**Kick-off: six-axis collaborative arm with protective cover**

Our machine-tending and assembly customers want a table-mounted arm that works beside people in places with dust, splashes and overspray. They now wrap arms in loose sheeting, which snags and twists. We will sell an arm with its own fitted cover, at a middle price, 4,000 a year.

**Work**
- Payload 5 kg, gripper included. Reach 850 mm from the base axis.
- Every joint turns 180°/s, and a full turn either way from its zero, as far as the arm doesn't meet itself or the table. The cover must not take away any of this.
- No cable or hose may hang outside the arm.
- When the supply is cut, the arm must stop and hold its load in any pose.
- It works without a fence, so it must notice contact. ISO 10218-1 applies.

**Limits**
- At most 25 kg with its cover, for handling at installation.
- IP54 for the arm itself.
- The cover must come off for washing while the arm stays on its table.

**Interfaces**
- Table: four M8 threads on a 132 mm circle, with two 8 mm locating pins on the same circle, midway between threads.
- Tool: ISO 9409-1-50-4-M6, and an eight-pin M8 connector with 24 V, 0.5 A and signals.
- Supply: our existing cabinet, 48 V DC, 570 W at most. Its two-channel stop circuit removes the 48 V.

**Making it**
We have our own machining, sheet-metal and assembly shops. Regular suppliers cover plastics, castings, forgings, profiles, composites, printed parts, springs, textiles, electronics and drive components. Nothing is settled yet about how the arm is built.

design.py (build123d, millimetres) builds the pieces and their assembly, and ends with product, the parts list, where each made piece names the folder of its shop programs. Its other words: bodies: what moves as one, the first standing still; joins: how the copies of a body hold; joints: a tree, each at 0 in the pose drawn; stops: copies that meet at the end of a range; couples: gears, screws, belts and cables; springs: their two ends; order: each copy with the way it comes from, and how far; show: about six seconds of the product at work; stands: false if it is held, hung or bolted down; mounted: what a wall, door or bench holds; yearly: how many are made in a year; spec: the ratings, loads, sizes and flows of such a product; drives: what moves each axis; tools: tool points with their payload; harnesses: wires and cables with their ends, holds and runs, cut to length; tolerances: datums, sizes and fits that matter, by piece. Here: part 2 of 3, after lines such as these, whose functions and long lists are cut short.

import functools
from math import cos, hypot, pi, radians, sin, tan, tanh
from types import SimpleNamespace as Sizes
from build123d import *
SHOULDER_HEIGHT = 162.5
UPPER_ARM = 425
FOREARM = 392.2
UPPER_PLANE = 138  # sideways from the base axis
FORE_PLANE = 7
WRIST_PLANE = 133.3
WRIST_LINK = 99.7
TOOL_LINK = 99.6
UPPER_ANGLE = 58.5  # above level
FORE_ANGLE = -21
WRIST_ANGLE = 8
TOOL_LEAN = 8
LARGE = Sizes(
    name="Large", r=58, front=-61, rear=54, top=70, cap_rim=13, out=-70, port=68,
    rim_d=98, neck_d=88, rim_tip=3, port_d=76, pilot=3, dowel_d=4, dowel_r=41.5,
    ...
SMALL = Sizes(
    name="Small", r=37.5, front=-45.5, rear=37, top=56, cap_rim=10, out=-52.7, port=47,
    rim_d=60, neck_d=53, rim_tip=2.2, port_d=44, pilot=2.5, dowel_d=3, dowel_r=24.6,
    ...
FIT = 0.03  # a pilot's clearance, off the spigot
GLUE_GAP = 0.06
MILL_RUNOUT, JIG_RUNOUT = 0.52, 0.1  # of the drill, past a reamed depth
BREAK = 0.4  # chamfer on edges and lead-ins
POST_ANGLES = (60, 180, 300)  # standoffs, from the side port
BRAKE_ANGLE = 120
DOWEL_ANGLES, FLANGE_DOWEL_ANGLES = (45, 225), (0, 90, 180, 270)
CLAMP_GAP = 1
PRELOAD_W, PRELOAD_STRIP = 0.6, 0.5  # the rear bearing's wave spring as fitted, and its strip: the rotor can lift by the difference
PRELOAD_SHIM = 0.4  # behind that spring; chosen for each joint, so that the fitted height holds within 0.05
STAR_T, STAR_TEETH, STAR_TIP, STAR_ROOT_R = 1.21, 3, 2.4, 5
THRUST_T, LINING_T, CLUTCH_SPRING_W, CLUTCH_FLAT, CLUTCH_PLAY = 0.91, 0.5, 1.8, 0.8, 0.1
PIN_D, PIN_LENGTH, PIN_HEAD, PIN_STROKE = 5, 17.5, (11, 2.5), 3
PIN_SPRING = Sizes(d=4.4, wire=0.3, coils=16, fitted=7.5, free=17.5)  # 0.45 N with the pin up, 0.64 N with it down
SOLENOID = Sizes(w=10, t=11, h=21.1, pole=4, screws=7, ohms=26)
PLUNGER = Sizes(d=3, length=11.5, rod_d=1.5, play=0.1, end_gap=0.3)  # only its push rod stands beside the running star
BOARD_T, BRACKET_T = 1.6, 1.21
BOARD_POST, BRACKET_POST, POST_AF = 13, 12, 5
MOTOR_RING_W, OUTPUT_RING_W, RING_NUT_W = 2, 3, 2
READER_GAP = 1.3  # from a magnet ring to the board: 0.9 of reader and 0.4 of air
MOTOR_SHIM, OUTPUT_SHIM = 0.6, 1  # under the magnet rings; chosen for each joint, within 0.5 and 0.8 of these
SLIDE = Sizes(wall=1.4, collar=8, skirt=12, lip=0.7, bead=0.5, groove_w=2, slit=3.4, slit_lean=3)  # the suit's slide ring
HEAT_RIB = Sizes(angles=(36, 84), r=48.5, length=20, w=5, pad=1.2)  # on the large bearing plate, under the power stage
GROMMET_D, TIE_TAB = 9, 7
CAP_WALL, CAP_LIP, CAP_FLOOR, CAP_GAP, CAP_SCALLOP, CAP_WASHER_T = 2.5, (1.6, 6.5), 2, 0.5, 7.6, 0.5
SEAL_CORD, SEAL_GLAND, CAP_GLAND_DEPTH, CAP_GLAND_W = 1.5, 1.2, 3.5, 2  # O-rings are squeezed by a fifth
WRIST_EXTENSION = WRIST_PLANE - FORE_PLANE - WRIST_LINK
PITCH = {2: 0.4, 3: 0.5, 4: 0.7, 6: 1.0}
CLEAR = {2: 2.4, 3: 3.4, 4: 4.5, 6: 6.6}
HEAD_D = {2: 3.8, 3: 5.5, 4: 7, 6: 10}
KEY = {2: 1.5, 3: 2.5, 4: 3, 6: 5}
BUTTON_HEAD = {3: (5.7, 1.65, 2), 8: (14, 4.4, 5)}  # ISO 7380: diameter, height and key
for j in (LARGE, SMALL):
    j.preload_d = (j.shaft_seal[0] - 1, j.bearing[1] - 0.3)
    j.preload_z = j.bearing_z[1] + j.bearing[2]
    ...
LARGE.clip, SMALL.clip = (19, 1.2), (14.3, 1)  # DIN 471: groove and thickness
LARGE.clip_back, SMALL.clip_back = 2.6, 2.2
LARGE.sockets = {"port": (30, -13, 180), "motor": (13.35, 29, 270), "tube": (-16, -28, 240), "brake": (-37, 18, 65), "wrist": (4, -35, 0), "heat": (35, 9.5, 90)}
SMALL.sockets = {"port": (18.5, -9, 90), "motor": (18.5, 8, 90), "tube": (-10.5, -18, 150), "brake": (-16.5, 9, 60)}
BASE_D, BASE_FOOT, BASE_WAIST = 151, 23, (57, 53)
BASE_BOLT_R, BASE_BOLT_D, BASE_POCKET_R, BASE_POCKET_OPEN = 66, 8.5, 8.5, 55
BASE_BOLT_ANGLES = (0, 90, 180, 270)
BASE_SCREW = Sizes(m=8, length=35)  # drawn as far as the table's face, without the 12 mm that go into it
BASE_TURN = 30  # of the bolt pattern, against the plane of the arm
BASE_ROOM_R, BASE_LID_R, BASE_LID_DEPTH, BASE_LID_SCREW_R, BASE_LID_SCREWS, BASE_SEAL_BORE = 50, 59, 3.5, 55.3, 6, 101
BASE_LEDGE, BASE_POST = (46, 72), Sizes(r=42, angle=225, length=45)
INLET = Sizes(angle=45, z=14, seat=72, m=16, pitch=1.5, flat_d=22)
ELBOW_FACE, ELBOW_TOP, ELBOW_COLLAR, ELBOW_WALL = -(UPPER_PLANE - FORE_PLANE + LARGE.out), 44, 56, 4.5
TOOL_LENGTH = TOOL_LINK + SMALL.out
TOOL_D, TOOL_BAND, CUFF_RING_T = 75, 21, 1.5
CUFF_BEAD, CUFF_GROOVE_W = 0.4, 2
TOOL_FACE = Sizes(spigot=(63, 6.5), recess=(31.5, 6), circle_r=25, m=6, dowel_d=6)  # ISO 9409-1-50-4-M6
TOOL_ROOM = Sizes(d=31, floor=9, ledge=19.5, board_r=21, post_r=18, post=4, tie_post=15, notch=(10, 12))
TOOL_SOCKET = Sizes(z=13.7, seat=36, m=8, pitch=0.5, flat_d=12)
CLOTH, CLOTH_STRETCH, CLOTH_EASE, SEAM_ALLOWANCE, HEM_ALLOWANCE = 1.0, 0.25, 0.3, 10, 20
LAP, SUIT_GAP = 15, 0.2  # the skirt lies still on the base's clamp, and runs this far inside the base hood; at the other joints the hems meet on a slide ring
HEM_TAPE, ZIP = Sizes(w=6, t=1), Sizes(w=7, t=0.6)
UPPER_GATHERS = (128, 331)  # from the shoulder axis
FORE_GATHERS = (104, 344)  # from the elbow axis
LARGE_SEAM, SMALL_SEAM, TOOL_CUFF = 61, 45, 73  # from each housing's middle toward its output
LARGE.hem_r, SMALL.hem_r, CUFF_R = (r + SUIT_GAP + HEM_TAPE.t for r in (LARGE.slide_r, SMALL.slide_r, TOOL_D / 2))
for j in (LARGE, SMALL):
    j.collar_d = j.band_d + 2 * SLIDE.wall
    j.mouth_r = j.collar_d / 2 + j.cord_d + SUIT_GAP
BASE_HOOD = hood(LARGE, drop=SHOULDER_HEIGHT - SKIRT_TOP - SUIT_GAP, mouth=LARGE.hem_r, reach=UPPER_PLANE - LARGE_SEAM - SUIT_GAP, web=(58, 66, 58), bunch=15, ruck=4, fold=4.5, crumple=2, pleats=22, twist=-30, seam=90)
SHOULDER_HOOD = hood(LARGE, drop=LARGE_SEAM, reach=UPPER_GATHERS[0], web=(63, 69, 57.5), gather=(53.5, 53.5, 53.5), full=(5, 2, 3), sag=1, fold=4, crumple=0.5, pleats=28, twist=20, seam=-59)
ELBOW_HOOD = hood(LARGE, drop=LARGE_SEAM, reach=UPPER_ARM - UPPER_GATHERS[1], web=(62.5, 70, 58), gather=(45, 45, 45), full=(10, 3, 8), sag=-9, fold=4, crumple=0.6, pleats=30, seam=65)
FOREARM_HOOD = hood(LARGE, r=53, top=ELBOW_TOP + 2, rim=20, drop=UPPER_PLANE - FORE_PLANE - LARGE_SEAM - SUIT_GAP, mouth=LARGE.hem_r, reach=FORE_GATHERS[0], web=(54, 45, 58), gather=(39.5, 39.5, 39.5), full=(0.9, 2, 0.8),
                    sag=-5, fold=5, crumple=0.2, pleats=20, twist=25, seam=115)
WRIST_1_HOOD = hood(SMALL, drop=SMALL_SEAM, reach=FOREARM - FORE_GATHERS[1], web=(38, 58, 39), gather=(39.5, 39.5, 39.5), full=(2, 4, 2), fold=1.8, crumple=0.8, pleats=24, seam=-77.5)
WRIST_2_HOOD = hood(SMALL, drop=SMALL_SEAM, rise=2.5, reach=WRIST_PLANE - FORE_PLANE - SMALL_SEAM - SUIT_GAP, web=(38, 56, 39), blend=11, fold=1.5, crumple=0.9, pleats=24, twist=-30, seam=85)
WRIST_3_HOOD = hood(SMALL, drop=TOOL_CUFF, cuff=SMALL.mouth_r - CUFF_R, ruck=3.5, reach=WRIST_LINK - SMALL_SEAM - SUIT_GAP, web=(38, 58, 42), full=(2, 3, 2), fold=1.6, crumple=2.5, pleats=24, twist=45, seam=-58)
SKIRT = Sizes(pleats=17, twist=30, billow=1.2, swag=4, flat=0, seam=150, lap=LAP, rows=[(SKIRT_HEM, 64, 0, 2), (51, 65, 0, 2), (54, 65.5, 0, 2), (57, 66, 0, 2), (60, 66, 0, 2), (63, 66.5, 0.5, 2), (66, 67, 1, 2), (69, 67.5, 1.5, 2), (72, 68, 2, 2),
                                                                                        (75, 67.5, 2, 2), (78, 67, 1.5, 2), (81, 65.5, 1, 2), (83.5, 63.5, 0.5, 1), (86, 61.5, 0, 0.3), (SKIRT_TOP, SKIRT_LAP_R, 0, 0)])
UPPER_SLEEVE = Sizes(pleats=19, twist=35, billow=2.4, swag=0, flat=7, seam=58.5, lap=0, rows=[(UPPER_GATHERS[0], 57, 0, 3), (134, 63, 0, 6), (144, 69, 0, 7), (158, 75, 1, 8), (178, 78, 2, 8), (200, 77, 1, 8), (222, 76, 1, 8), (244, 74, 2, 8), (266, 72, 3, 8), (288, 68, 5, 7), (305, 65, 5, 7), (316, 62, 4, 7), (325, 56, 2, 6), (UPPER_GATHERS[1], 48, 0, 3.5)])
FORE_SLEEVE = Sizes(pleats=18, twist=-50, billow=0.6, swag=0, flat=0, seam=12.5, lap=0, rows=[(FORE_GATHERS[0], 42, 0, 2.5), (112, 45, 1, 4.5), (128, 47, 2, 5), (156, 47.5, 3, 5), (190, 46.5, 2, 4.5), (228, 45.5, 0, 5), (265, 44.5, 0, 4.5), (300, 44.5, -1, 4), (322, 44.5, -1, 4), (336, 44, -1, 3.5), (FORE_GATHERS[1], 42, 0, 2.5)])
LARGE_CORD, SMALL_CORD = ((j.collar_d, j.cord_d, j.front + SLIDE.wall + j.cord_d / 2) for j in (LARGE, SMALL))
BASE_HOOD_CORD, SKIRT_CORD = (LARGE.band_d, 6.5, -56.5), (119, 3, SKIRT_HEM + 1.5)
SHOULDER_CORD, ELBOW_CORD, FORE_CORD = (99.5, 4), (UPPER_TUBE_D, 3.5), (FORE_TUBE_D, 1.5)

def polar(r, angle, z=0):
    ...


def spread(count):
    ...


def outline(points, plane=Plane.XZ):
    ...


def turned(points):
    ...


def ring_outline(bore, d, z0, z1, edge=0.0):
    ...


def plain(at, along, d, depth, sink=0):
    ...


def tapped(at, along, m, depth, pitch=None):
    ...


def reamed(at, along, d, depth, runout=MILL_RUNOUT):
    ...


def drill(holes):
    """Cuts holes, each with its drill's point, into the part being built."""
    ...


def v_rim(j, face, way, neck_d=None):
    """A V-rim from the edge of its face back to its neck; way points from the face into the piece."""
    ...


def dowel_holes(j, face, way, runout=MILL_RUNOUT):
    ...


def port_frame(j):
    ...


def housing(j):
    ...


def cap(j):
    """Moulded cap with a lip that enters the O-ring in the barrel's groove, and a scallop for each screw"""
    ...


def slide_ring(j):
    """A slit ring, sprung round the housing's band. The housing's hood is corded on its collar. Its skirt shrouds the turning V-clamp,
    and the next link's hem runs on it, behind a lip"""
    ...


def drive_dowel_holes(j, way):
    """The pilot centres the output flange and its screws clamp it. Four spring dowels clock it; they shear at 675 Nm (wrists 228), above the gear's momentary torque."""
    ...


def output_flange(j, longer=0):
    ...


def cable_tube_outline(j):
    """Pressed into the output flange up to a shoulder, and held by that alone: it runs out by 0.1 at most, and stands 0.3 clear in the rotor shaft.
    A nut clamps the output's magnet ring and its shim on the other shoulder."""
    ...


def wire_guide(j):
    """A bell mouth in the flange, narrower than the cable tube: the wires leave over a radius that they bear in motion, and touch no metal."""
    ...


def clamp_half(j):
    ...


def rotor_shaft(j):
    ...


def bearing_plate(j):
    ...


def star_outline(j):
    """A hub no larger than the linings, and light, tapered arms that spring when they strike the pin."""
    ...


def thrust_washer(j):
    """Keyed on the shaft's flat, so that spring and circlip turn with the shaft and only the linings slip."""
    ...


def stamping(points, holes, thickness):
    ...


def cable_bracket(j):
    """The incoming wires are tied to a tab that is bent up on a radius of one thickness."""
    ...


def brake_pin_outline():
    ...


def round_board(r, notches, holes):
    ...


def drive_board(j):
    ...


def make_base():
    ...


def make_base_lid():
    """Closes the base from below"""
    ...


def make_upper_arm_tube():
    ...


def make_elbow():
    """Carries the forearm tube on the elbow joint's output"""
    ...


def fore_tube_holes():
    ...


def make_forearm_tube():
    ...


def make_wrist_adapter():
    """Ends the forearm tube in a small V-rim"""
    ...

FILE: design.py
def tool_flange_outline():
    j, (spigot, step), (recess, depth), shelf = SMALL, TOOL_FACE.spigot, TOOL_FACE.recess, TOOL_LENGTH - SMALL.clamp_w / 2 - 1.5
    seat, groove = TOOL_D / 2 - CUFF_RING_T, TOOL_D / 2 - CUFF_RING_T - CUFF_BEAD - 0.05
    return [(0, depth), (recess / 2, depth), (recess / 2, 0, BREAK), (spigot / 2, 0, 0.8), (spigot / 2, step), (TOOL_D / 2, step, 1), (TOOL_D / 2, TOOL_BAND, 0.3), (groove, TOOL_BAND),
            (groove, TOOL_BAND + CUFF_GROOVE_W), (seat, TOOL_BAND + CUFF_GROOVE_W), (seat, shelf, BREAK), (j.neck_d / 2, shelf), *v_rim(j, TOOL_LENGTH, -1)[::-1], (j.port_d / 2, TOOL_LENGTH, BREAK), (j.port_d / 2, TOOL_ROOM.ledge),
            (TOOL_ROOM.d / 2, TOOL_ROOM.ledge, BREAK), (TOOL_ROOM.d / 2, TOOL_ROOM.floor), (0, TOOL_ROOM.floor)]


def tool_flange_holes():
    return {
        "face": [*(tapped(polar(TOOL_FACE.circle_r, a), (0, 0, 1), TOOL_FACE.m, 9) for a in spread(4)), reamed(polar(TOOL_FACE.circle_r, 180), (0, 0, 1), TOOL_FACE.dowel_d, 6)],
        "back": [*dowel_holes(SMALL, TOOL_LENGTH, -1, JIG_RUNOUT), *(tapped(polar(TOOL_ROOM.post_r, a, TOOL_ROOM.ledge), (0, 0, -1), 2, 5) for a in (90, 270))],
        "socket": [tapped((TOOL_SOCKET.seat, 0, TOOL_SOCKET.z), (-1, 0, 0), TOOL_SOCKET.m, TOOL_SOCKET.seat - TOOL_ROOM.d / 2 + 2, TOOL_SOCKET.pitch)],
    }


def make_tool_flange():
    # One piece, without a force sensor
    with BuildPart() as piece:
        revolve(outline(tool_flange_outline()), Axis.Z)
        with BuildSketch(Plane((TOOL_SOCKET.seat, 0, TOOL_SOCKET.z), z_dir=(1, 0, 0))):
            Circle(TOOL_SOCKET.flat_d / 2)
        extrude(amount=5, mode=Mode.SUBTRACT)
        for holes in tool_flange_holes().values():
            drill(holes)
    return piece.part


def cuff_ring_outline():
    """The pale ring on which the suit's cuff slides. A bead in its bore snaps into the tool flange."""
    bore, bead, top, catch = TOOL_D / 2 - CUFF_RING_T + 0.05, TOOL_D / 2 - CUFF_RING_T - CUFF_BEAD, TOOL_BAND + 12, TOOL_BAND + CUFF_GROOVE_W - 0.2
    return [(bead, TOOL_BAND, 0.5), (TOOL_D / 2, TOOL_BAND, BREAK), (TOOL_D / 2, top, BREAK), (bore, top, BREAK), (bore, catch), (bead, catch)]


def make_tool_board():
    return round_board(TOOL_ROOM.board_r, [(0, *TOOL_ROOM.notch)], [(polar(TOOL_ROOM.post_r, a), 2.2) for a in (90, 270)])


def make_cuff_ring():
    return turned(cuff_ring_outline())


def make_brake_pin():
    return turned(brake_pin_outline())


def make_brake_spring():
    return turned(ring_outline(PIN_SPRING.d - 2 * PIN_SPRING.wire, PIN_SPRING.d, 0, PIN_SPRING.fitted))


def make_long_output_flange():
    return output_flange(SMALL, WRIST_EXTENSION)


def make_large_housing():
    return housing(LARGE)


def make_small_housing():
    return housing(SMALL)


def make_large_cap():
    return cap(LARGE)


def make_small_cap():
    return cap(SMALL)


def make_large_output_flange():
    return output_flange(LARGE)


def make_small_output_flange():
    return output_flange(SMALL)


def make_large_cable_tube():
    return turned(cable_tube_outline(LARGE))


def make_small_cable_tube():
    return turned(cable_tube_outline(SMALL))


def make_large_clamp_half():
    return clamp_half(LARGE)


def make_small_clamp_half():
    return clamp_half(SMALL)


def make_large_rotor_shaft():
    return rotor_shaft(LARGE)


def make_small_rotor_shaft():
    return rotor_shaft(SMALL)


def make_large_bearing_plate():
    return bearing_plate(LARGE)


def make_small_bearing_plate():
    return bearing_plate(SMALL)


def make_large_brake_star():
    return stamping(star_outline(LARGE), [(Vector(), LARGE.star_seat_d + CLUTCH_PLAY)], STAR_T)


def make_small_brake_star():
    return stamping(star_outline(SMALL), [(Vector(), SMALL.star_seat_d + CLUTCH_PLAY)], STAR_T)


def make_large_thrust_washer():
    return thrust_washer(LARGE)


def make_small_thrust_washer():
    return thrust_washer(SMALL)


def make_large_wire_guide():
    return wire_guide(LARGE)


def make_small_wire_guide():
    return wire_guide(SMALL)


def make_large_slide_ring():
    return slide_ring(LARGE)


def make_small_slide_ring():
    return slide_ring(SMALL)


def make_large_cable_bracket():
    return cable_bracket(LARGE)


def make_small_cable_bracket():
    return cable_bracket(SMALL)


def make_large_drive_board():
    return drive_board(LARGE)


def make_small_drive_board():
    return drive_board(SMALL)


# ---------------------------------------------------------------- bought parts
def socket_screw(head, m, length, top, key, socket):
    with BuildPart() as piece:
        revolve(outline([(0, -length), (m / 2, -length, 0.12 * m), *head, (0, top)]), Axis.Z)
        with BuildSketch(Plane.XY.offset(top)):
            RegularPolygon(key / 2, 6, major_radius=False)
        extrude(amount=-socket, mode=Mode.SUBTRACT)
    return piece.part


@functools.cache
def cap_screw(m, length):
    return socket_screw([(m / 2, 0), (HEAD_D[m] / 2, 0), (HEAD_D[m] / 2, m, 0.1 * m)], m, length, m, KEY[m], 0.55 * m)


def button_screw(m, length):
    d, height, key = BUTTON_HEAD[m]
    return socket_screw([(m / 2, 0), (d / 2, 0), (d / 2, 0.2 * height), (0.3 * d, height, -height / 2)], m, length, height, key, 0.55 * key)


def make_sunk_screw():
    return socket_screw([(1.5, -1.85), (3.35, 0)], 3, 8, 0, 2, 1.1)


def dowel(j):
    """ISO 8748 coiled pin with swaged ends, at its fitted size. Its turns of strip are drawn as one wall"""
    return turned(ring_outline(j.dowel_d / 2, j.dowel_d, 0, 2 * j.dowel_d, 0.3))


def standoff(m, across, length, stud):
    with BuildPart() as piece:
        with BuildSketch():
            RegularPolygon(across / 2, 6, major_radius=False)
        extrude(amount=length)
        revolve(outline([(0, -stud), (m / 2, -stud, 0.3), (m / 2, 0), (0, 0)]), Axis.Z)
        with Locations((0, 0, length)):
            Hole(m / 2, min(2 * m, length - 0.5))
    return piece.part


def circular_spline(j):
    """The gear unit's fixed part: the ring gear, and the outer race of the crossed roller bearing."""
    (face, split, seat, back), race, teeth = j.gear, j.race_d / 2 + 0.03, j.cup_d / 2 + 0.05
    rollers, roller = (face + split) / 2, (split - face) / 4
    with BuildPart() as piece:
        revolve(outline([(race, face), ((j.gear_d - FIT) / 2, face, BREAK), ((j.gear_d - FIT) / 2, split - 0.3), (j.gear_d / 2 - 0.3, split), ((j.gear_d - FIT) / 2, split + 0.3), ((j.gear_d - FIT) / 2, seat, 0.6), (j.spline_d / 2, seat), (j.spline_d / 2, back, BREAK),
                         (teeth, back), (teeth, back - j.cam_w - 2), (teeth + 1.5, back - j.cam_w - 2), (teeth + 1.5, split), (race, split), (race, rollers + roller), (race + roller, rollers), (race, rollers - roller)]), Axis.Z)
        drill([plain(polar(j.gear_r, a, face), (0, 0, 1), CLEAR[j.gear_m], seat - face + 0.1) for a in spread(j.gear_n)])
    return piece.part


def race_floor(j):
    return j.gear[3] - j.cup_length - 1


def output_threads(j):
    return [tapped(polar(j.out_r, a, j.web[1]), (0, 0, 1), j.out_m, race_floor(j) - j.web[1]) for a in spread(j.out_n)]


def flexspline(j):
    """The gear unit's output. The inner race is a pot, so that the rollers run round the closed half of a full-length cup; the output seal runs on its rim."""
    (face, split, _, back), race, cup, bore, boss = j.gear, j.race_d / 2, j.cup_d / 2, j.out_pilot_d / 2, j.cup_boss_d / 2
    rollers, roller, seat, floor = (face + split) / 2, (split - face) / 4, j.nose_seal[1] / 2, race_floor(j)
    with BuildPart() as piece:
        revolve(outline([(bore, j.web[1], BREAK), (j.neck_d / 2, j.web[1], 0.6), (j.neck_d / 2, face - 1), (race, face - 1), (race, rollers - roller), (race + roller, rollers), (race, rollers + roller),
                         (race, split - 1), (cup + 1, split - 1), (cup + 1, floor), (bore, floor)]), Axis.Z)
        drill(output_threads(j) + drive_dowel_holes(j, 1))
        # The cup, and the ring that clamps its boss and carries the nose seal
        revolve(outline([(bore, floor), (boss, floor), (boss, floor + 1), (cup, floor + 1, -1.6), (cup, back), (cup - 0.6, back), (cup - 0.6, floor + 1.6, -1), (boss, floor + 1.6),
                         (boss, floor + 7), (seat + 1.6, j.nose_z - 1), (seat + 1.6, split + 2), (seat, split + 2, BREAK), (seat, j.nose_z), (bore, j.nose_z)]), Axis.Z)
    return piece.part


def puller_threads(j):
    return [tapped(polar(j.cam_d / 2 + 4, a, j.cam_z[0]), (0, 0, 1), 3, j.cam_w - 3) for a in (90, 270)]


def wave_generator(j):
    """The oval cam in its thin ball bearing, drawn round"""
    (low, high), r = j.cam_z, j.cup_d / 2 - 0.65
    with BuildPart() as piece:
        revolve(outline([(j.cam_d / 2, low), (r, low, 0.3), (r, high, 0.3), (r - 1.2, high), (r - 1.2, high - 1), (0.8 * r, high - 1), (0.8 * r, high), (j.cam_d / 2, high, 0.2)]), Axis.Z)
        with Locations((j.cam_d / 2 - j.cam_flat + FIT, 0, low)):
            Box(1, j.cam_d / 2, j.cam_w - 1, align=(Align.MIN, Align.CENTER, Align.MIN))
        drill(puller_threads(j))
    return piece.part


def stator(j):
    (low, high), (inner, outer, head), r, bore = j.stack, j.heads, (j.stator_d - GLUE_GAP) / 2, j.rotor_d / 2 + 0.5
    return turned([(bore, low), (inner / 2, low), (inner / 2, low - head, -1.5), (outer / 2, low - head, -1.5), (outer / 2, low), (r, low, BREAK), (r, high),
                   (outer / 2, high), (outer / 2, high + head, -0.5), (inner / 2, high + head, -1.5), (inner / 2, high), (bore, high)])


def rotor(j):
    """A steel hub with sixteen magnets."""
    with BuildPart() as piece:
        revolve(outline(ring_outline(j.rotor_seat_d + GLUE_GAP, j.rotor_d, *j.stack, 0.3)), Axis.Z)
        with PolarLocations(j.rotor_d / 2, 16):
            Box(4, 1, j.r, mode=Mode.SUBTRACT)
    return piece.part


def ball_track(r, width, depth):
    return [(r, width / 2 - 1), (r - depth, width / 2 - 0.5), (r - depth, width / 2 + 0.5), (r, width / 2 + 1)]


def inner_ring(j):
    return turned([(j.bearing[0] / 2, 0, 0.3), (j.race_split / 2 - 0.1, 0), *ball_track(j.race_split / 2 - 0.1, j.bearing[2], 0.5), (j.race_split / 2 - 0.1, j.bearing[2]), (j.bearing[0] / 2, j.bearing[2], 0.3)])


def outer_ring(j):
    return turned([(j.race_split / 2 + 0.1, 0), (j.bearing[1] / 2, 0, 0.3), (j.bearing[1] / 2, j.bearing[2], 0.3), (j.race_split / 2 + 0.1, j.bearing[2]), *ball_track(j.race_split / 2 + 0.1, j.bearing[2], 0.69)[::-1]])


def lip_seal(shaft, d, width):
    r = shaft / 2
    return turned([(r + 0.8, 0), (d / 2, 0), (d / 2, width, BREAK), (d / 2 - 1, width), (d / 2 - 1, 1), (r + 1.4, 1), (r + 0.9, width - 0.3), (r, width - 0.5), (r, width - 1)])


def wave_washer(bore, d, height=PRELOAD_W):
    """Drawn without its waves, and a tenth into each of the faces that it presses apart"""
    return turned(ring_outline(bore, d, -0.1, height + 0.1))


def preload_shim(j):
    return turned(ring_outline(*j.preload_d, 0, PRELOAD_SHIM))


def clutch_spring(j):
    """A nested wave spring that presses the linings on the brake star. Its three turns are drawn as a bellows, without their waves"""
    rise, outer, inner = (CLUTCH_SPRING_W + 0.2 - 0.3) / 3, j.clutch_d / 2, j.star_seat_d / 2 + 0.35
    path = [(r, k * rise - 0.1) for k, r in enumerate((outer, inner, outer, inner))]
    with BuildPart() as piece:
        for (r0, z0), (r1, z1) in zip(path, path[1:]):
            revolve(outline([(r0, z0), (r1, z1), (r1, z1 + 0.3), (r0, z0 + 0.3)]), Axis.Z)
    return piece.part


def lining(j):
    return turned(ring_outline(j.star_seat_d + 0.5, j.clutch_d, 0, LINING_T))


def shim(bore, thickness):
    return turned(ring_outline(bore + 0.1, bore + 4, 0, thickness))


def circlip(j):
    """DIN 471: widest at its back, with two eyes for the pliers."""
    r = j.clip[0] / 2
    with BuildPart() as piece:
        with BuildSketch():
            with Locations((-0.5, 0)):
                Circle(r + j.clip_back - 0.5)
            with Locations((r + 1.5, 2.6), (r + 1.5, -2.6)):
                Circle(2.1)
                Circle(1, mode=Mode.SUBTRACT)
            Circle(r, mode=Mode.SUBTRACT)
            Rectangle(j.clip[0], 2, align=(Align.MIN, Align.CENTER), mode=Mode.SUBTRACT)
        extrude(amount=j.clip[1])
    return piece.part


def encoder_ring(j, bore, width):
    """A two-track magnet ring, its poles on z = 0, on a steel hub."""
    return turned([(bore / 2, 0, 0.2), (j.encoder_d / 2, 0), (j.encoder_d / 2, 1.6), (bore / 2 + 3, 1.6), (bore / 2 + 3, width), (bore / 2, width)])


def ring_nut(j):
    with BuildPart() as piece:
        with BuildSketch():
            RegularPolygon(j.nut_af / 2, 6, major_radius=False)
            Circle(j.tube_thread[0] / 2, mode=Mode.SUBTRACT)
        extrude(amount=RING_NUT_W)
    return piece.part


def make_heat_pad():
    with BuildPart() as piece:
        with BuildSketch():
            RectangleRounded(HEAT_RIB.w, HEAT_RIB.length, 1)
        extrude(amount=HEAT_RIB.pad)
    return piece.part


def make_cap_washer():
    return turned(ring_outline(3.2, 7, 0, CAP_WASHER_T))


def solenoid_threads():
    return [tapped((0, side * SOLENOID.screws / 2, SOLENOID.h), (0, 0, -1), 2, 3.6) for side in (1, -1)]


def make_solenoid():
    with BuildPart() as piece:
        with BuildSketch():
            RectangleRounded(SOLENOID.w, SOLENOID.t, 1.5)
        extrude(amount=SOLENOID.h)
        # The push rod's guide in the pole piece, and the armature's room behind it
        Hole((PLUNGER.rod_d + PLUNGER.play) / 2, SOLENOID.pole)
        with BuildSketch(Plane.XY.offset(SOLENOID.pole)):
            Circle((PLUNGER.d + PLUNGER.play) / 2)
        extrude(amount=PLUNGER.length + PIN_STROKE + 2 * PLUNGER.end_gap, mode=Mode.SUBTRACT)
        drill(solenoid_threads())
    return piece.part


def make_plunger():
    """The armature stays inside the coil; its push rod reaches through the pole piece to the brake pin's head."""
    rod, armature, shoulder = PLUNGER.rod_d / 2, PLUNGER.d / 2, SOLENOID.pole + PLUNGER.end_gap
    return turned([(0, -PIN_STROKE), (rod, -PIN_STROKE, 0.2), (rod, shoulder), (armature, shoulder), (armature, shoulder + PLUNGER.length), (0, shoulder + PLUNGER.length)])


def grommet(j):
    r, lip = GROMMET_D / 2, GROMMET_D / 2 + 1
    return turned([(j.grip / 2, -1.2), (lip, -1.2, 0.6), (lip, 0), (r, 0), (r, BRACKET_T), (lip, BRACKET_T), (lip, BRACKET_T + 1.2, 0.4), (j.grip / 2, BRACKET_T + 1.2)])


def cord(bore, d):
    with BuildPart() as piece:
        Torus((bore + d) / 2, d / 2)
    return piece.part


def panel_socket(s, across, nose, length):
    """A round connector that screws into a wall: thread toward -Z, hexagon on z = 0."""
    with BuildPart() as piece:
        with BuildSketch():
            RegularPolygon(across / 2, 6, major_radius=False)
        extrude(amount=s.m / 2.5)
        revolve(outline([(0, -8), (s.m / 2, -8, 0.4), (s.m / 2, 0), (nose / 2, 0.5), (nose / 2, length, 0.4), (nose / 2 - 1, length), (nose / 2 - 1, length - 3), (0, length - 3)]), Axis.Z)
    return piece.part


# ---------------------------------------------------------------- the suit
def uneven(k):
    """0 to 1, different for each fold: gathered cloth never repeats."""
    return (k * k * 0.37 + k * 0.62) % 1


def thread(points, stages):
    return Wire([Edge.make_spline(points, parameters=stages)])


def pleats(point, count, stages):
    """A face from each fold to the next, lofted through threads that run from hem to hem, and the panel's two edges. point(k, w, stage) lies at w across the k-th pleat."""
    threads = [thread([point(k, w, stage) for stage in stages], stages) for k, w in [*((k, w) for k in range(count) for w in (0, 0.2, 0.5, 0.8)), (count - 1, 1)]]
    return Sizes(faces=[Shell.make_loft(threads[4 * k:4 * k + 5]).face() for k in range(count)], edges=(threads[0], threads[-1]))


def gathered(point, s, stages, planes, laps):
    """The inside of gathered cloth, from one side of its zip round to the other. point(angle, stage, crease) lies on it; stage runs from 0 to 1 between the planes of its hems."""
    def fold(k, stage):
        seam, free = radians(s.seam + s.twist * (stage - 0.5)), sin(pi * stage)
        if k % s.pleats == 0:
            return seam + radians(359.9 if k else 0.1), 0.3
        angle = (k + 0.35 * uneven(k) + 0.14 * sin(5 * stage + 9 * uneven(k + 3))) * 2 * pi / s.pleats
        return seam + angle, 1 - free * (1 - (0.5 + 0.5 * sin(4 * stage + 19 * uneven(k + 7))) ** 2)

    def on_pleat(k, w, stage):
        # A fold lies over to one side, and a narrow pleat stands less high
        rise, fall = (2.3 if (uneven(n % s.pleats + 11) > 0.3) == side else 1.4 for n, side in ((k, True), (k + 1, False)))
        (a, deep_a), (b, deep_b) = fold(k, stage), fold(k + 1, stage)
        taut, full = deep_a * (1 - w) + deep_b * w, deep_a * (1 - w) ** rise + deep_b * w**fall
        return point(a + (b - a) * w, stage, taut + (full - taut) * tanh(((b - a) * s.pleats / 5.5) ** 3))

    return Sizes(**vars(pleats(on_pleat, s.pleats, stages)), stages=stages, planes=planes, laps=laps)


def sleeve_form(s):
    """The inside of a sleeve, along Z."""
    start, end = s.rows[0][0], s.rows[-1][0]
    rows = {(row[0] - start) / (end - start): row for row in s.rows}

    def point(angle, stage, crease):
        z, r, x, fold = rows[stage]
        swag = s.swag * sin(2.5 * pi * stage + 1.5 * cos(3 * angle + 2)) ** 2
        reach = r - fold * crease + sin(pi * stage) * (swag + s.billow * (sin(5 * angle + 2 * stage) + 0.6 * sin(8 * angle - 6 * stage)) - s.flat * sin(angle) ** 2)
        return x + reach * cos(angle), reach * sin(angle), z

    return gathered(point, s, list(rows), [Plane((0, 0, start), z_dir=(0, 0, -1)), Plane.XY.offset(end)], (0, s.lap))


def blend(a, b, width):
    return min(a, b) - max(width - abs(a - b), 0) ** 2 / (4 * width)


def off_barrel(h, x, y, z):
    """How far a point stands off the joint's barrel and cap, over which the hood lies taut."""
    flare = (min(z, 0) / h.drop) ** 2
    spare = (h.rise if y < 0 else h.bunch) * sin(pi * flare)
    widest = SMALL_SEAM - SLIDE.collar if h.cuff else h.drop - LAP
    radius = h.r + (h.mouth - h.r) * min(flare * (h.drop / widest) ** 2, 1) - h.cuff * (1 - tanh((z + h.drop - HEM_TAPE.w - 2.5) / 2.5)) / 2
    out, up = hypot(x, y / (1 + spare / h.mouth)) - radius + h.rim, z - h.top + h.rim
    return hypot(max(out, 0), max(up, 0)) + min(max(out, up), 0) - h.rim


def off_hood(h, x, y, z):
    """How far a point stands off the hood: the barrel, and the web that spans from it to the gather on the next link."""
    along, early = (min(max(x / reach, 0), 1) for reach in (h.reach, h.reach - LAP))
    wide, high, low = (root + (end - root) * (early if end > root else along) ** full for root, end, full in zip(h.web, h.gather, h.full))
    wide += (y * h.sag > 0) * abs(h.sag) * (1 - along**2)
    tall = high * (1 - 0.3 * max(0.9 - x / h.r, 0) ** 2 / (1 + max(-x / h.r, 0))) if z > 0 else low
    web = (hypot(min(x, 0) / (0.8 * h.r), y / wide, z / max(tall, 1)) - 1) * h.r
    return blend(off_barrel(h, x, y, z), web, h.blend * tanh(min(h.reach - x, h.drop + z, 2 * abs(h.top + CLOTH - z)) / 20) + 0.01)


def hood_form(h):
    """The inside of a hood. Z is the joint's axis; its sections fan from the mouth on -Z to the gather on +X."""
    def point(angle, stage, crease):
        fan = pi / 2 * stage - 0.1 * sin(2 * pi * stage)
        c, s, u, v = cos(fan), sin(fan), cos(angle), -sin(angle)
        middle = ((c / h.reach) ** 4 + (s / h.drop) ** 4) ** -0.25 + h.top * sin(2 * fan) ** 2 / 4
        at = lambda t: (h.reach - (middle + t * u) * c, t * v, (middle + t * u) * s - h.drop)
        ruck = h.ruck * sin(8 * pi * stage + 1.5 * u) ** 2 * v**2 * (1 - tanh(4 * u - 1)) * (1 - tanh(12 * stage - 6)) / 4
        near, far = 0, min(150, middle / -u) if u < 0 else 150
        while far - near > 0.002:
            x, y, z = at(t := (near + far) / 2)
            off = off_hood(h, x, y, z)
            fold = h.fold * tanh((max(off_barrel(h, x, y, z) - off, 0) / (0.2 * h.r)) ** 1.5 + h.crumple * (min(z - h.top / 2, 0) / (h.drop + h.top / 2)) ** 2)
            free = tanh((middle + t * u) / 25) * tanh((h.drop + z) / 8) * (tanh((h.reach - x) / 8) if h.hemmed else 1)
            near, far = (t, far) if off < free * (fold * (1 - crease) + ruck) else (near, t)
        return at(near)

    return gathered(point, h, [k / h.sections for k in range(h.sections + 1)], [Plane((0, 0, -h.drop), z_dir=(0, 0, -1)), Plane.YZ.offset(h.reach)], (0, 0))


def hem(faces, plane):
    return Wire([min(face.edges(), key=lambda edge: abs(plane.to_local_coords(edge @ 0.5).Z)) for face in faces])


def outside(form):
    """The faces one thickness of cloth away from a form: mitred in the folds, and cut square at the hems."""
    def point(k, w, stage):
        face, square = form.faces[k], form.planes[round(stage)].z_dir
        at, normal = face.position_at(stage, w), face.normal_at(stage, w)
        normal = normal if w % 1 else (normal + form.faces[0 if w else k - 1].normal_at(stage, 1 - w)) / 2
        lean = normal - square * normal.dot(square) * max(1 - (at - face.position_at(round(stage), w)).length / 8, 0)
        return at - lean * CLOTH / lean.dot(normal)

    return pleats(point, len(form.faces), form.stages)


def closed(faces, planes, run_outs):
    """The solid inside a ring of faces, which runs on straight past the plane of each end."""
    ends = []
    for plane, run in zip(planes, run_outs):
        edge = hem(faces, plane)
        ends += [Pos(plane.z_dir * run) * Face(edge), *(Face.extrude(e, plane.z_dir * run) for e in edge.edges() if run)]
    with BuildPart() as piece:
        add(Solid(Shell([*faces, *ends])).fix())
    return piece.part


def strips(*threads):
    return [Shell.make_loft(pair, ruled=True).face() for pair in zip(threads, threads[1:])]


def cloth(form):
    outer = outside(form)
    first, last = (strips(*pair) for pair in zip(form.edges, outer.edges))
    return closed([*form.faces, *last, *outer.faces[::-1], *first], form.planes, form.laps)


def zipper(form):
    """A closed zip, each of its tapes stitched on one edge of the panel; drawn without teeth and slider"""
    outer = outside(form)

    def point(side, height, stage):
        k, edge = (-1, 1) if side < 0 else (0, 0)
        w = edge + side * min(ZIP.w / 2 / (outer.faces[k].position_at(stage, 1) - outer.faces[k].position_at(stage, 0)).length, 0.7)
        on, under = (faces[k].position_at(stage, w) for faces in (outer.faces, form.faces))
        return on + (on - under).normalized() * height

    threads = [thread([point(side, height, stage) for stage in form.stages], form.stages) for side, height in ((-1, 0), (0, 0), (1, 0), (1, ZIP.t), (0, ZIP.t), (-1, ZIP.t))]
    return closed(strips(*threads, threads[0]), form.planes, (0, 0))


def hem_tape(r):
    """Flat elastic inside a hem of radius r. Its ends meet at the zip, on +X."""
    with BuildPart() as piece:
        revolve(outline(ring_outline(2 * (r - HEM_TAPE.t), 2 * r, -HEM_TAPE.w, 0)), Axis.Z)
        Box(2 * r, 0.6, 3 * HEM_TAPE.w, align=(Align.MIN, Align.CENTER, Align.CENTER), mode=Mode.SUBTRACT)
    return piece.part


def at_mouth(h):
    return Plane((0, 0, -h.drop), x_dir=-polar(1, h.seam - h.twist / 2), z_dir=(0, 0, -1)).location


def at_gather(h):
    return Plane((h.reach, 0, 0), x_dir=(0, 0, 1), z_dir=(1, 0, 0)).location * Rot(0, 0, h.seam + h.twist / 2)


def make_skirt():
    return cloth(sleeve_form(SKIRT))

def make_base_hood():
    return cloth(hood_form(BASE_HOOD))


def make_shoulder_hood():
    return cloth(hood_form(SHOULDER_HOOD))


def make_upper_sleeve():
    return cloth(sleeve_form(UPPER_SLEEVE))


def make_elbow_hood():
    return cloth(hood_form(ELBOW_HOOD))


def make_forearm_hood():
    return cloth(hood_form(FOREARM_HOOD))


def make_forearm_sleeve():
    return cloth(sleeve_form(FORE_SLEEVE))


def make_first_wrist_hood():
    return cloth(hood_form(WRIST_1_HOOD))


def make_second_wrist_hood():
    return cloth(hood_form(WRIST_2_HOOD))


def make_third_wrist_hood():
    return cloth(hood_form(WRIST_3_HOOD))


# ---------------------------------------------------------------- where the joints stand
def frame(origin, x, z):
    return Plane(origin, x_dir=x, z_dir=z).location


def rising(angle):
    return Vector(cos(radians(angle)), 0, sin(radians(angle)))


AWAY, UP = Vector(0, 1, 0), Vector(0, 0, 1)
UPPER_WAY, FORE_WAY, WRIST_WAY = rising(UPPER_ANGLE), rising(FORE_ANGLE), rising(WRIST_ANGLE)
TOOL_BACK = rising(WRIST_ANGLE + 90) * cos(radians(TOOL_LEAN)) - AWAY * sin(radians(TOOL_LEAN))
SHOULDER_AT = Vector(0, -UPPER_PLANE, SHOULDER_HEIGHT)
ELBOW_AT = SHOULDER_AT + UPPER_WAY * UPPER_ARM
FORE_AT = ELBOW_AT + AWAY * (UPPER_PLANE - FORE_PLANE)
WRIST_1_AT = FORE_AT + FORE_WAY * FOREARM
WRIST_2_AT = WRIST_1_AT - AWAY * (WRIST_PLANE - FORE_PLANE)
WRIST_3_AT = WRIST_2_AT + WRIST_WAY * WRIST_LINK
# A joint's frame: Z along its axis toward the cap, X out of its side port
J1 = frame(UP * SHOULDER_HEIGHT, -AWAY, UP)
J2 = frame(SHOULDER_AT, UPPER_WAY, -AWAY)
J3 = frame(ELBOW_AT, -UPPER_WAY, -AWAY)
J4 = frame(WRIST_1_AT, -FORE_WAY, AWAY)
J5 = frame(WRIST_2_AT, AWAY, -WRIST_WAY)
J6 = frame(WRIST_3_AT, -WRIST_WAY, TOOL_BACK)
ELBOW = frame(FORE_AT, FORE_WAY, AWAY)
UPPER_LINE = frame(SHOULDER_AT, rising(UPPER_ANGLE + 90), UPPER_WAY)
FORE_LINE = frame(FORE_AT, rising(FORE_ANGLE + 90), FORE_WAY)
FLIP = Rot(180, 0, 0)


def lift(z):
    return Pos(0, 0, z)


BASE = Rot(0, 0, BASE_TURN)
TOOL = J6 * Rot(0, 0, -90) * lift(-TOOL_LINK)
FORE_TUBE = ELBOW * Plane.YZ.offset(ELBOW_COLLAR).location
INLET_AT = BASE * Plane(polar(INLET.seat, INLET.angle, INLET.z), x_dir=(0, 0, 1), z_dir=polar(1, INLET.angle)).location
BASE_POST_AT = BASE * Rot(0, 0, BASE_POST.angle) * Pos(BASE_POST.r, 0, BASE_LEDGE[1]) * FLIP
TOOL_POST_AT, TOOL_SCREW_AT = (TOOL * Pos(polar(TOOL_ROOM.post_r, a, TOOL_ROOM.ledge + TOOL_ROOM.post + BOARD_T)) for a in (90, 270))
SOCKET_AT = TOOL * Plane((TOOL_SOCKET.seat, 0, TOOL_SOCKET.z), x_dir=(0, 0, 1), z_dir=(1, 0, 0)).location
LARGE.joints, SMALL.joints = (J1, J2, J3), (J4, J5, J6)
LARGE.ports, SMALL.ports = ([place * port_frame(j) for place in j.joints] for j in (LARGE, SMALL))
# An output stands as the port that it is clamped to
LARGE.outputs = (J1, LARGE.ports[0] * lift(-LARGE.out), ELBOW * lift(ELBOW_FACE) * FLIP * Rot(0, 0, 90) * lift(-LARGE.out))
SMALL.outputs = (SMALL.ports[1] * lift(WRIST_EXTENSION - SMALL.out), SMALL.ports[2] * lift(-SMALL.out), TOOL * lift(TOOL_LINK))
LARGE.seams = (J1 * lift(LARGE.out), *LARGE.ports, LARGE.outputs[2] * lift(LARGE.out))
SMALL.seams = (*SMALL.ports, SMALL.outputs[2] * lift(SMALL.out))
CLAMP_HALVES = (Rot(0, 0, 90), Rot(0, 0, 270))


def each(frames, *places):
    return [f * p for f in frames for p in places]


def around(r, angles, z):
    return [Pos(polar(r, a, z)) for a in angles]


def at_brake(j, z):
    return Rot(0, 0, BRAKE_ANGLE) * Pos(j.pin_r, 0, z)


def at_coil(j, z):
    return Rot(0, 0, BRAKE_ANGLE) * Pos(j.coil_r, 0, z)


def clamp_screw_places(j):
    return [half * Pos(j.clamp_screw_r, CLAMP_GAP / 2 + j.clamp_grip, 0) * Rot(-90, 0, 0) for half in CLAMP_HALVES]


def solenoid_screw_places(j):
    return [at_coil(j, j.bracket_z + BRACKET_T) * Pos(0, side * SOLENOID.screws / 2, 0) for side in (1, -1)]


def copies(piece, places, turn=Location()):
    return [place * turn * piece for place in places]


if __name__ == "__main__":
    assembly = Compound(children=[
        BASE * make_base(),  # Base-1
        *copies(button_screw(BASE_SCREW.m, BASE_FOOT), each([BASE], *around(BASE_BOLT_R, BASE_BOLT_ANGLES, BASE_FOOT))),  # Base screw
        BASE * lift(BASE_LID_DEPTH - BRACKET_T) * make_base_lid(),  # Base lid-1
        *copies(button_screw(3, 6), each([BASE], *around(BASE_LID_SCREW_R, spread(BASE_LID_SCREWS), BASE_LID_DEPTH - BRACKET_T)), FLIP),  # Lid screw
        lift(BASE_LID_DEPTH + SEAL_GLAND / 2) * cord(BASE_SEAL_BORE, SEAL_CORD),  # Lid seal-1
        INLET_AT * panel_socket(INLET, 18, 16, 18),  # Arm inlet-1
        BASE_POST_AT * standoff(3, POST_AF, BASE_POST.length, 6),  # Base tie post-1
        LARGE.ports[1] * make_upper_arm_tube(),  # Upper arm tube-1
        ELBOW * make_elbow(),  # Elbow-1
        FORE_TUBE * make_forearm_tube(),  # Forearm tube-1
        *copies(make_sunk_screw(), [FORE_TUBE * Plane(h.at, z_dir=-h.along).location for h in fore_tube_holes()]),  # Tube screw
        SMALL.ports[0] * make_wrist_adapter(),  # Wrist adapter-1
        SMALL.outputs[0] * make_long_output_flange(),  # Long output flange-1
        TOOL * make_tool_flange(),  # Tool flange-1
        TOOL * make_cuff_ring(),  # Cuff ring-1
        TOOL * lift(TOOL_ROOM.ledge + TOOL_ROOM.post) * make_tool_board(),  # Tool board-1
        *copies(standoff(2, 3.5, TOOL_ROOM.post, 4), each([TOOL], *around(TOOL_ROOM.post_r, (90, 270), TOOL_ROOM.ledge))),  # Tool board standoff
        TOOL_SCREW_AT * cap_screw(2, 4),  # Tool board screw-1
        TOOL_POST_AT * standoff(2, 3.5, TOOL_ROOM.tie_post, 4),  # Tool tie post-1
        SOCKET_AT * panel_socket(TOOL_SOCKET, 10, 8, 10),  # Tool socket-1
        *copies(make_large_housing(), LARGE.joints),  # Large housing
        *copies(make_large_cap(), LARGE.joints),  # Large cap
        *copies(cord(LARGE.cap_seal, SEAL_CORD), each(LARGE.joints, lift(LARGE.rear - CAP_GLAND_DEPTH + CAP_GLAND_W / 2))),  # Large cap seal
        *copies(circular_spline(LARGE), LARGE.joints),  # Large circular spline
        *copies(flexspline(LARGE), LARGE.outputs),  # Large flexspline
        *copies(wave_generator(LARGE), LARGE.joints),  # Large wave generator
        *copies(cap_screw(LARGE.gear_m, LARGE.gear_screw), each(LARGE.joints, *around(LARGE.gear_r, spread(LARGE.gear_n), LARGE.gear[0])), FLIP),  # Large gear screw
        *copies(lip_seal(LARGE.neck_d, LARGE.seal_d, LARGE.seal_w), each(LARGE.joints, lift(LARGE.front))),  # Large output seal
        *copies(make_large_output_flange(), LARGE.outputs),  # Large output flange
        *copies(cap_screw(LARGE.out_m, LARGE.out_screw), each(LARGE.outputs, *around(LARGE.out_r, spread(LARGE.out_n), LARGE.web[0])), FLIP),  # Large flange screw
        *copies(make_large_cable_tube(), LARGE.outputs),  # Large cable tube
        *copies(dowel(LARGE), each(LARGE.outputs, *around(LARGE.out_r, FLANGE_DOWEL_ANGLES, LARGE.web[1] - LARGE.dowel_d))),  # Large flange dowel
        *copies(make_large_wire_guide(), LARGE.outputs),  # Large wire guide
        *copies(lip_seal(LARGE.bearing[0], *LARGE.shaft_seal), each(LARGE.joints, lift(LARGE.bearing_z[0] - BREAK)), FLIP),  # Large shaft seal
        *copies(lip_seal(*LARGE.nose_seal), each(LARGE.outputs, lift(LARGE.nose_z))),  # Large nose seal
        *copies(inner_ring(LARGE), each(LARGE.joints, *map(lift, LARGE.bearing_z))),  # Large bearing inner ring
        *copies(outer_ring(LARGE), each(LARGE.joints, *map(lift, LARGE.bearing_z))),  # Large bearing outer ring
        *copies(wave_washer(*LARGE.preload_d), each(LARGE.joints, lift(LARGE.preload_z))),  # Large preload washer
        *copies(preload_shim(LARGE), each(LARGE.joints, lift(LARGE.preload_z + PRELOAD_W))),  # Large preload shim
        *copies(stator(LARGE), LARGE.joints),  # Large stator
        *copies(rotor(LARGE), LARGE.joints),  # Large rotor
        *copies(make_large_rotor_shaft(), LARGE.joints),  # Large rotor shaft
        *copies(make_large_bearing_plate(), LARGE.joints),  # Large bearing plate
        *copies(make_heat_pad(), each(LARGE.joints, *(Rot(0, 0, a) * Pos(HEAT_RIB.r, 0, LARGE.board_z - HEAT_RIB.pad) for a in HEAT_RIB.angles))),  # Heat pad
        *copies(make_large_brake_star(), each(LARGE.joints, lift(LARGE.star_z))),  # Large brake star
        *copies(clutch_spring(LARGE), each(LARGE.joints, lift(LARGE.spring_z))),  # Large brake washer
        *copies(make_large_thrust_washer(), each(LARGE.joints, *map(lift, LARGE.thrust_z))),  # Large thrust washer
        *copies(lining(LARGE), each(LARGE.joints, *map(lift, LARGE.lining_z))),  # Large brake lining
        *copies(circlip(LARGE), each(LARGE.joints, lift(LARGE.clip_z))),  # Large circlip
        *copies(shim(LARGE.ring_seat_d, MOTOR_SHIM), each(LARGE.joints, lift(LARGE.shim_z[0]))),  # Large motor ring shim
        *copies(shim(LARGE.tube_thread[0], OUTPUT_SHIM), each(LARGE.joints, lift(LARGE.shim_z[1]))),  # Large output ring shim
        *copies(encoder_ring(LARGE, LARGE.ring_seat_d, MOTOR_RING_W), each(LARGE.joints, lift(LARGE.board_z - READER_GAP)), FLIP),  # Large motor encoder ring
        *copies(encoder_ring(LARGE, LARGE.tube_thread[0] + FIT, OUTPUT_RING_W), each(LARGE.joints, lift(LARGE.ring_z))),  # Large output encoder ring
        *copies(ring_nut(LARGE), each(LARGE.joints, lift(LARGE.ring_z + OUTPUT_RING_W))),  # Large ring nut
        *copies(make_large_drive_board(), each(LARGE.joints, lift(LARGE.board_z))),  # Large drive board
        *copies(make_large_cable_bracket(), each(LARGE.joints, lift(LARGE.bracket_z))),  # Large cable bracket
        *copies(grommet(LARGE), each(LARGE.joints, lift(LARGE.bracket_z))),  # Large grommet
        *copies(standoff(3, POST_AF, LARGE.cap_post, 6), each(LARGE.joints, *around(LARGE.post_r, POST_ANGLES, LARGE.bracket_z + BRACKET_T))),  # Large cap standoff
        *copies(make_large_clamp_half(), each(LARGE.seams, *CLAMP_HALVES)),  # Large clamp half
        *copies(cap_screw(LARGE.clamp_m, LARGE.clamp_screw), each(LARGE.seams, *clamp_screw_places(LARGE))),  # Large clamp screw
        *copies(dowel(LARGE), each(LARGE.seams, *around(LARGE.dowel_r, DOWEL_ANGLES, -LARGE.dowel_d))),  # Large dowel
        *copies(make_large_slide_ring(), LARGE.joints[1:]),  # Large slide ring
        *copies(make_small_housing(), SMALL.joints),  # Small housing
        *copies(make_small_cap(), SMALL.joints),  # Small cap
        *copies(cord(SMALL.cap_seal, SEAL_CORD), each(SMALL.joints, lift(SMALL.rear - CAP_GLAND_DEPTH + CAP_GLAND_W / 2))),  # Small cap seal
        *copies(circular_spline(SMALL), SMALL.joints),  # Small circular spline
        *copies(flexspline(SMALL), SMALL.outputs),  # Small flexspline
        *copies(wave_generator(SMALL), SMALL.joints),  # Small wave generator
        *copies(cap_screw(SMALL.gear_m, SMALL.gear_screw), each(SMALL.joints, *around(SMALL.gear_r, spread(SMALL.gear_n), SMALL.gear[0])), FLIP),  # Small gear screw
        *copies(lip_seal(SMALL.neck_d, SMALL.seal_d, SMALL.seal_w), each(SMALL.joints, lift(SMALL.front))),  # Small output seal
        *copies(make_small_output_flange(), SMALL.outputs[1:]),  # Small output flange
        *copies(cap_screw(SMALL.out_m, SMALL.out_screw), each(SMALL.outputs, *around(SMALL.out_r, spread(SMALL.out_n), SMALL.web[0])), FLIP),  # Small flange screw
        *copies(make_small_cable_tube(), SMALL.outputs),  # Small cable tube
        *copies(dowel(SMALL), each(SMALL.outputs, *around(SMALL.out_r, FLANGE_DOWEL_ANGLES, SMALL.web[1] - SMALL.dowel_d))),  # Small flange dowel
        *copies(make_small_wire_guide(), SMALL.outputs),  # Small wire guide
        *copies(lip_seal(SMALL.bearing[0], *SMALL.shaft_seal), each(SMALL.joints, lift(SMALL.bearing_z[0] - BREAK)), FLIP),  # Small shaft seal
        *copies(lip_seal(*SMALL.nose_seal), each(SMALL.outputs, lift(SMALL.nose_z))),  # Small nose seal
        *copies(inner_ring(SMALL), each(SMALL.joints, *map(lift, SMALL.bearing_z))),  # Small bearing inner ring
        *copies(outer_ring(SMALL), each(SMALL.joints, *map(lift, SMALL.bearing_z))),  # Small bearing outer ring
        *copies(wave_washer(*SMALL.preload_d), each(SMALL.joints, lift(SMALL.preload_z))),  # Small preload washer
        *copies(preload_shim(SMALL), each(SMALL.joints, lift(SMALL.preload_z + PRELOAD_W))),  # Small preload shim
        *copies(stator(SMALL), SMALL.joints),  # Small stator
        *copies(rotor(SMALL), SMALL.joints),  # Small rotor
        *copies(make_small_rotor_shaft(), SMALL.joints),  # Small rotor shaft
        *copies(make_small_bearing_plate(), SMALL.joints),  # Small bearing plate
        *copies(make_small_brake_star(), each(SMALL.joints, lift(SMALL.star_z))),  # Small brake star
        *copies(clutch_spring(SMALL), each(SMALL.joints, lift(SMALL.spring_z))),  # Small brake washer
        *copies(make_small_thrust_washer(), each(SMALL.joints, *map(lift, SMALL.thrust_z))),  # Small thrust washer
        *copies(lining(SMALL), each(SMALL.joints, *map(lift, SMALL.lining_z))),  # Small brake lining
        *copies(circlip(SMALL), each(SMALL.joints, lift(SMALL.clip_z))),  # Small circlip
        *copies(shim(SMALL.ring_seat_d, MOTOR_SHIM), each(SMALL.joints, lift(SMALL.shim_z[0]))),  # Small motor ring shim
        *copies(shim(SMALL.tube_thread[0], OUTPUT_SHIM), each(SMALL.joints, lift(SMALL.shim_z[1]))),  # Small output ring shim
        *copies(encoder_ring(SMALL, SMALL.ring_seat_d, MOTOR_RING_W), each(SMALL.joints, lift(SMALL.board_z - READER_GAP)), FLIP),  # Small motor encoder ring
        *copies(encoder_ring(SMALL, SMALL.tube_thread[0] + FIT, OUTPUT_RING_W), each(SMALL.joints, lift(SMALL.ring_z))),  # Small output encoder ring
        *copies(ring_nut(SMALL), each(SMALL.joints, lift(SMALL.ring_z + OUTPUT_RING_W))),  # Small ring nut
        *copies(make_small_drive_board(), each(SMALL.joints, lift(SMALL.board_z))),  # Small drive board
        *copies(make_small_cable_bracket(), each(SMALL.joints, lift(SMALL.bracket_z))),  # Small cable bracket
        *copies(grommet(SMALL), each(SMALL.joints, lift(SMALL.bracket_z))),  # Small grommet
        *copies(standoff(3, POST_AF, SMALL.cap_post, 6), each(SMALL.joints, *around(SMALL.post_r, POST_ANGLES, SMALL.bracket_z + BRACKET_T))),  # Small cap standoff
        *copies(make_small_clamp_half(), each(SMALL.seams, *CLAMP_HALVES)),  # Small clamp half
        *copies(cap_screw(SMALL.clamp_m, SMALL.clamp_screw), each(SMALL.seams, *clamp_screw_places(SMALL))),  # Small clamp screw
        *copies(dowel(SMALL), each(SMALL.seams, *around(SMALL.dowel_r, DOWEL_ANGLES, -SMALL.dowel_d))),  # Small dowel
        *copies(make_small_slide_ring(), SMALL.joints),  # Small slide ring
        *copies(make_brake_pin(), [p for j in (LARGE, SMALL) for p in each(j.joints, at_brake(j, j.plate[1]))]),  # Brake pin
        *copies(make_brake_spring(), [p for j in (LARGE, SMALL) for p in each(j.joints, at_brake(j, j.plate[1] - PIN_LENGTH - PIN_SPRING.fitted))]),  # Brake spring
        *copies(make_solenoid(), [p for j in (LARGE, SMALL) for p in each(j.joints, at_coil(j, j.bracket_z - SOLENOID.h))]),  # Solenoid
        *copies(make_plunger(), [p for j in (LARGE, SMALL) for p in each(j.joints, at_coil(j, j.bracket_z - SOLENOID.h))]),  # Solenoid plunger
        *copies(cap_screw(2, 4), [p for j in (LARGE, SMALL) for p in each(j.joints, *solenoid_screw_places(j))]),  # Solenoid screw
        *copies(standoff(3, POST_AF, BOARD_POST, 8), [p for j in (LARGE, SMALL) for p in each(j.joints, *around(j.post_r, POST_ANGLES, j.plate[1]))]),  # Board standoff
        *copies(standoff(3, POST_AF, BRACKET_POST, 6), [p for j in (LARGE, SMALL) for p in each(j.joints, *around(j.post_r, POST_ANGLES, j.board_z + BOARD_T))]),  # Bracket standoff
        *copies(make_cap_washer(), [p for j in (LARGE, SMALL) for p in each(j.joints, *around(j.post_r, POST_ANGLES, j.cap_z + CAP_FLOOR))]),  # Cap washer
        *copies(cap_screw(3, 6), [p for j in (LARGE, SMALL) for p in each(j.joints, *around(j.post_r, POST_ANGLES, j.cap_z + CAP_FLOOR + CAP_WASHER_T))]),  # Cap screw
        Location() * make_skirt(),  # Skirt-1
        J1 * make_base_hood(),  # Base hood-1
        J2 * make_shoulder_hood(),  # Shoulder hood-1
        UPPER_LINE * make_upper_sleeve(),  # Upper sleeve-1
        J3 * make_elbow_hood(),  # Elbow hood-1
        ELBOW * make_forearm_hood(),  # Forearm hood-1
        FORE_LINE * make_forearm_sleeve(),  # Forearm sleeve-1
        J4 * make_first_wrist_hood(),  # First wrist hood-1
        J5 * make_second_wrist_hood(),  # Second wrist hood-1
        J6 * make_third_wrist_hood(),  # Third wrist hood-1
        Location() * zipper(sleeve_form(SKIRT)),  # Skirt zip-1
        J1 * zipper(hood_form(BASE_HOOD)),  # Base hood zip-1
        J2 * zipper(hood_form(SHOULDER_HOOD)),  # Shoulder hood zip-1
        UPPER_LINE * zipper(sleeve_form(UPPER_SLEEVE)),  # Upper sleeve zip-1
        J3 * zipper(hood_form(ELBOW_HOOD)),  # Elbow hood zip-1
        ELBOW * zipper(hood_form(FOREARM_HOOD)),  # Forearm hood zip-1
        FORE_LINE * zipper(sleeve_form(FORE_SLEEVE)),  # Forearm sleeve zip-1
        J4 * zipper(hood_form(WRIST_1_HOOD)),  # First wrist hood zip-1
        J5 * zipper(hood_form(WRIST_2_HOOD)),  # Second wrist hood zip-1
        J6 * zipper(hood_form(WRIST_3_HOOD)),  # Third wrist hood zip-1
        *copies(hem_tape(LARGE.hem_r), [J1 * at_mouth(BASE_HOOD), J1 * at_gather(BASE_HOOD), ELBOW * at_mouth(FOREARM_HOOD)]),  # Large hem elastic
        *copies(hem_tape(SMALL.hem_r), [J5 * at_gather(WRIST_2_HOOD), J6 * at_gather(WRIST_3_HOOD)]),  # Small hem elastic
        J6 * at_mouth(WRIST_3_HOOD) * hem_tape(CUFF_R),  # Cuff elastic-1
        J1 * lift(BASE_HOOD_CORD[2]) * cord(*BASE_HOOD_CORD[:2]),  # Base hood cord-1
        *copies(cord(*LARGE_CORD[:2]), each((J2, J3), lift(LARGE_CORD[2]))),  # Large hem cord
        *copies(cord(*SMALL_CORD[:2]), each(SMALL.joints, lift(SMALL_CORD[2]))),  # Small hem cord
        lift(SKIRT_CORD[2]) * cord(*SKIRT_CORD[:2]),  # Skirt cord-1
        UPPER_LINE * lift(UPPER_GATHERS[0]) * cord(*SHOULDER_CORD),  # Shoulder cord-1
        UPPER_LINE * lift(UPPER_GATHERS[1]) * cord(*ELBOW_CORD),  # Elbow cord-1
        *copies(cord(*FORE_CORD), each([FORE_LINE], *map(lift, FORE_GATHERS))),  # Forearm cord
    ])


# ---------------------------------------------------------------- the product
def spot(place, x=0, y=0, z=0):
    return [round(v, 3) for v in (place * Pos(x, y, z)).position]


def way(place, x=0, y=0, z=0):
    return [round(v, 6) for v in (place * Pos(x, y, z)).position - place.position]


def some(name, k, count=1):
    """The copies of a piece that belong to the k-th joint or seam."""
    return [f"{name}-{k * count + n + 1}" for n in range(count)]


def put(names, direction, travel=150):
    return {"put": [names] if isinstance(names, str) else names, "from": direction, "travel": travel}


def threads(*lists):
    return [{"male": False, "d": h.d, "pitch": h.pitch, "from": list(h.at), "to": list(h.at + h.along * h.depth)} for holes in lists for h in holes if h.kind == "tapped"]


def made(name, material, finish, **more):
    return {name: {"folder": name.lower().replace(" ", "_"), "material": material, "finish": finish, **more}}


def bought(name, what, material, finish, grams, **more):
    return {name: {"bought": what, "material": material, "finish": finish, "grams": grams, **more}}


def bought_standoff(name, m, length, stud):
    ends = [{"male": True, "d": m, "pitch": PITCH[m], "from": [0, 0, 0], "to": [0, 0, -stud]}, {"male": False, "d": m, "pitch": PITCH[m], "from": [0, 0, length], "to": [0, 0, max(length - 2 * m, 0.5)]}]
    return bought(name, f"hexagon spacer M{m} x {length}, male-female", "stainless steel 303", "stainless steel", round(0.018 * m * m * length, 1), threads=ends)


def bought_socket(name, what, s, grams):
    return bought(name, what, "brass", "nickel", grams, threads=[{"male": True, "d": s.m, "pitch": s.pitch, "from": [0, 0, 0], "to": [0, 0, -8]}])


WROUGHT, DIE_CAST, BRIGHT = "aluminium 6061-T6", "aluminium A380", "aluminium"
# The 6 V coil is pulled in on 12 V for 0.1 s. At 100 C that is 0.34 A for its rated 0.23, and 0.9 to 1.3 N against 0.5 N of spring and weight.
# It is then held at 0.18 A whatever its temperature: 0.9 N against 0.69, on about 1 W.
PUSH_SOLENOID = f"push solenoid 6 V 1.4 W, {SOLENOID.ohms} ohm, {PLUNGER.rod_d} mm push rod, 0.6 N at the start of its {PIN_STROKE} mm stroke and 1.5 N at its end; 12 V at 25% duty"
GEAR_RATIO = 100
# The gear units and the output seals are the sizes that a robot maker orders to its own drawing, not the catalogue's housed ones
# Their cups have the full length of the high-torque series. A drive is rated as its gear is, for the gear's life at 2000 rpm.
# The stretched arm and its payload ask 108 Nm: the gear bears a mean of 140, and the motor gives 1.55 Nm x 100 x 0.72 = 111 without end
LARGE.buy = Sizes(gear="size 25, 87 Nm at 2000 rpm, 140 Nm mean, 204 Nm peak, 369 Nm momentary", gear_grams=(900, 430, 150), motor="85 x 18 with thermistor, 48 V, 1.55 Nm rated, 4.5 Nm peak, 0.155 Nm/A rms", motor_grams=(450, 190), bearing="BEARING 6805", rated=87, peak=150, light=1)
SMALL.buy = Sizes(gear="size 14, 10 Nm at 2000 rpm, 14 Nm mean, 36 Nm peak, 70 Nm momentary", gear_grams=(310, 120, 35), motor="50 x 10, 48 V, 0.25 Nm rated, 0.9 Nm peak, 0.155 Nm/A rms", motor_grams=(95, 32), bearing="BEARING 6803", rated=10, peak=28, light=0.4)
# Two linings with a friction of 0.35, on mean radii of 12.2 and 9.4 mm, let the stars slip at 171 and 26 Nm at the joint.
# From 0.25 to 0.5, and with the gear's own friction on top, that is 122 to 340 and 19 to 52 Nm: over the load, and under the gears' momentary torque
LARGE.buy.clutch, SMALL.buy.clutch = ("nested wave spring washer 20.7 x 28, 3 turns, 3.4 free, 200 N", 2), ("nested wave spring washer 15.7 x 22, 3 turns, 3.4 free, 40 N", 1)
# A gear that brakes its load pushes the cam toward the cap, with 120 N (wrists 40) at peak torque. The rear bearing's wave spring holds the rotor down against that
LARGE.buy.preload, SMALL.buy.preload = "4 waves, 1.2 free, 145 N", "3 waves, 1 free, 55 N"
LINKS = ("base", "shoulder", "upper arm", "forearm", "wrist 1", "wrist 2", "tool")
# Name, size, which of that size, and the angle that it stands at from the stretched-out zero. J1 and J2 turn their own housings.
# No joint has a stop: the controller keeps the folded arm off the shoulder and the table.
AXES = (("J1 base", LARGE, 0, 0), ("J2 shoulder", LARGE, 1, UPPER_ANGLE), ("J3 elbow", LARGE, 2, FORE_ANGLE - UPPER_ANGLE),
        ("J4 wrist 1", SMALL, 0, FORE_ANGLE - WRIST_ANGLE), ("J5 wrist 2", SMALL, 1, -TOOL_LEAN), ("J6 wrist 3", SMALL, 2, 0))
BASE_SCREWS = some("Base screw", 0, len(BASE_BOLT_ANGLES))
FLANGES = ("Large output flange-1", "Large output flange-2", "Large output flange-3", "Long output flange-1", "Small output flange-1", "Small output flange-2")
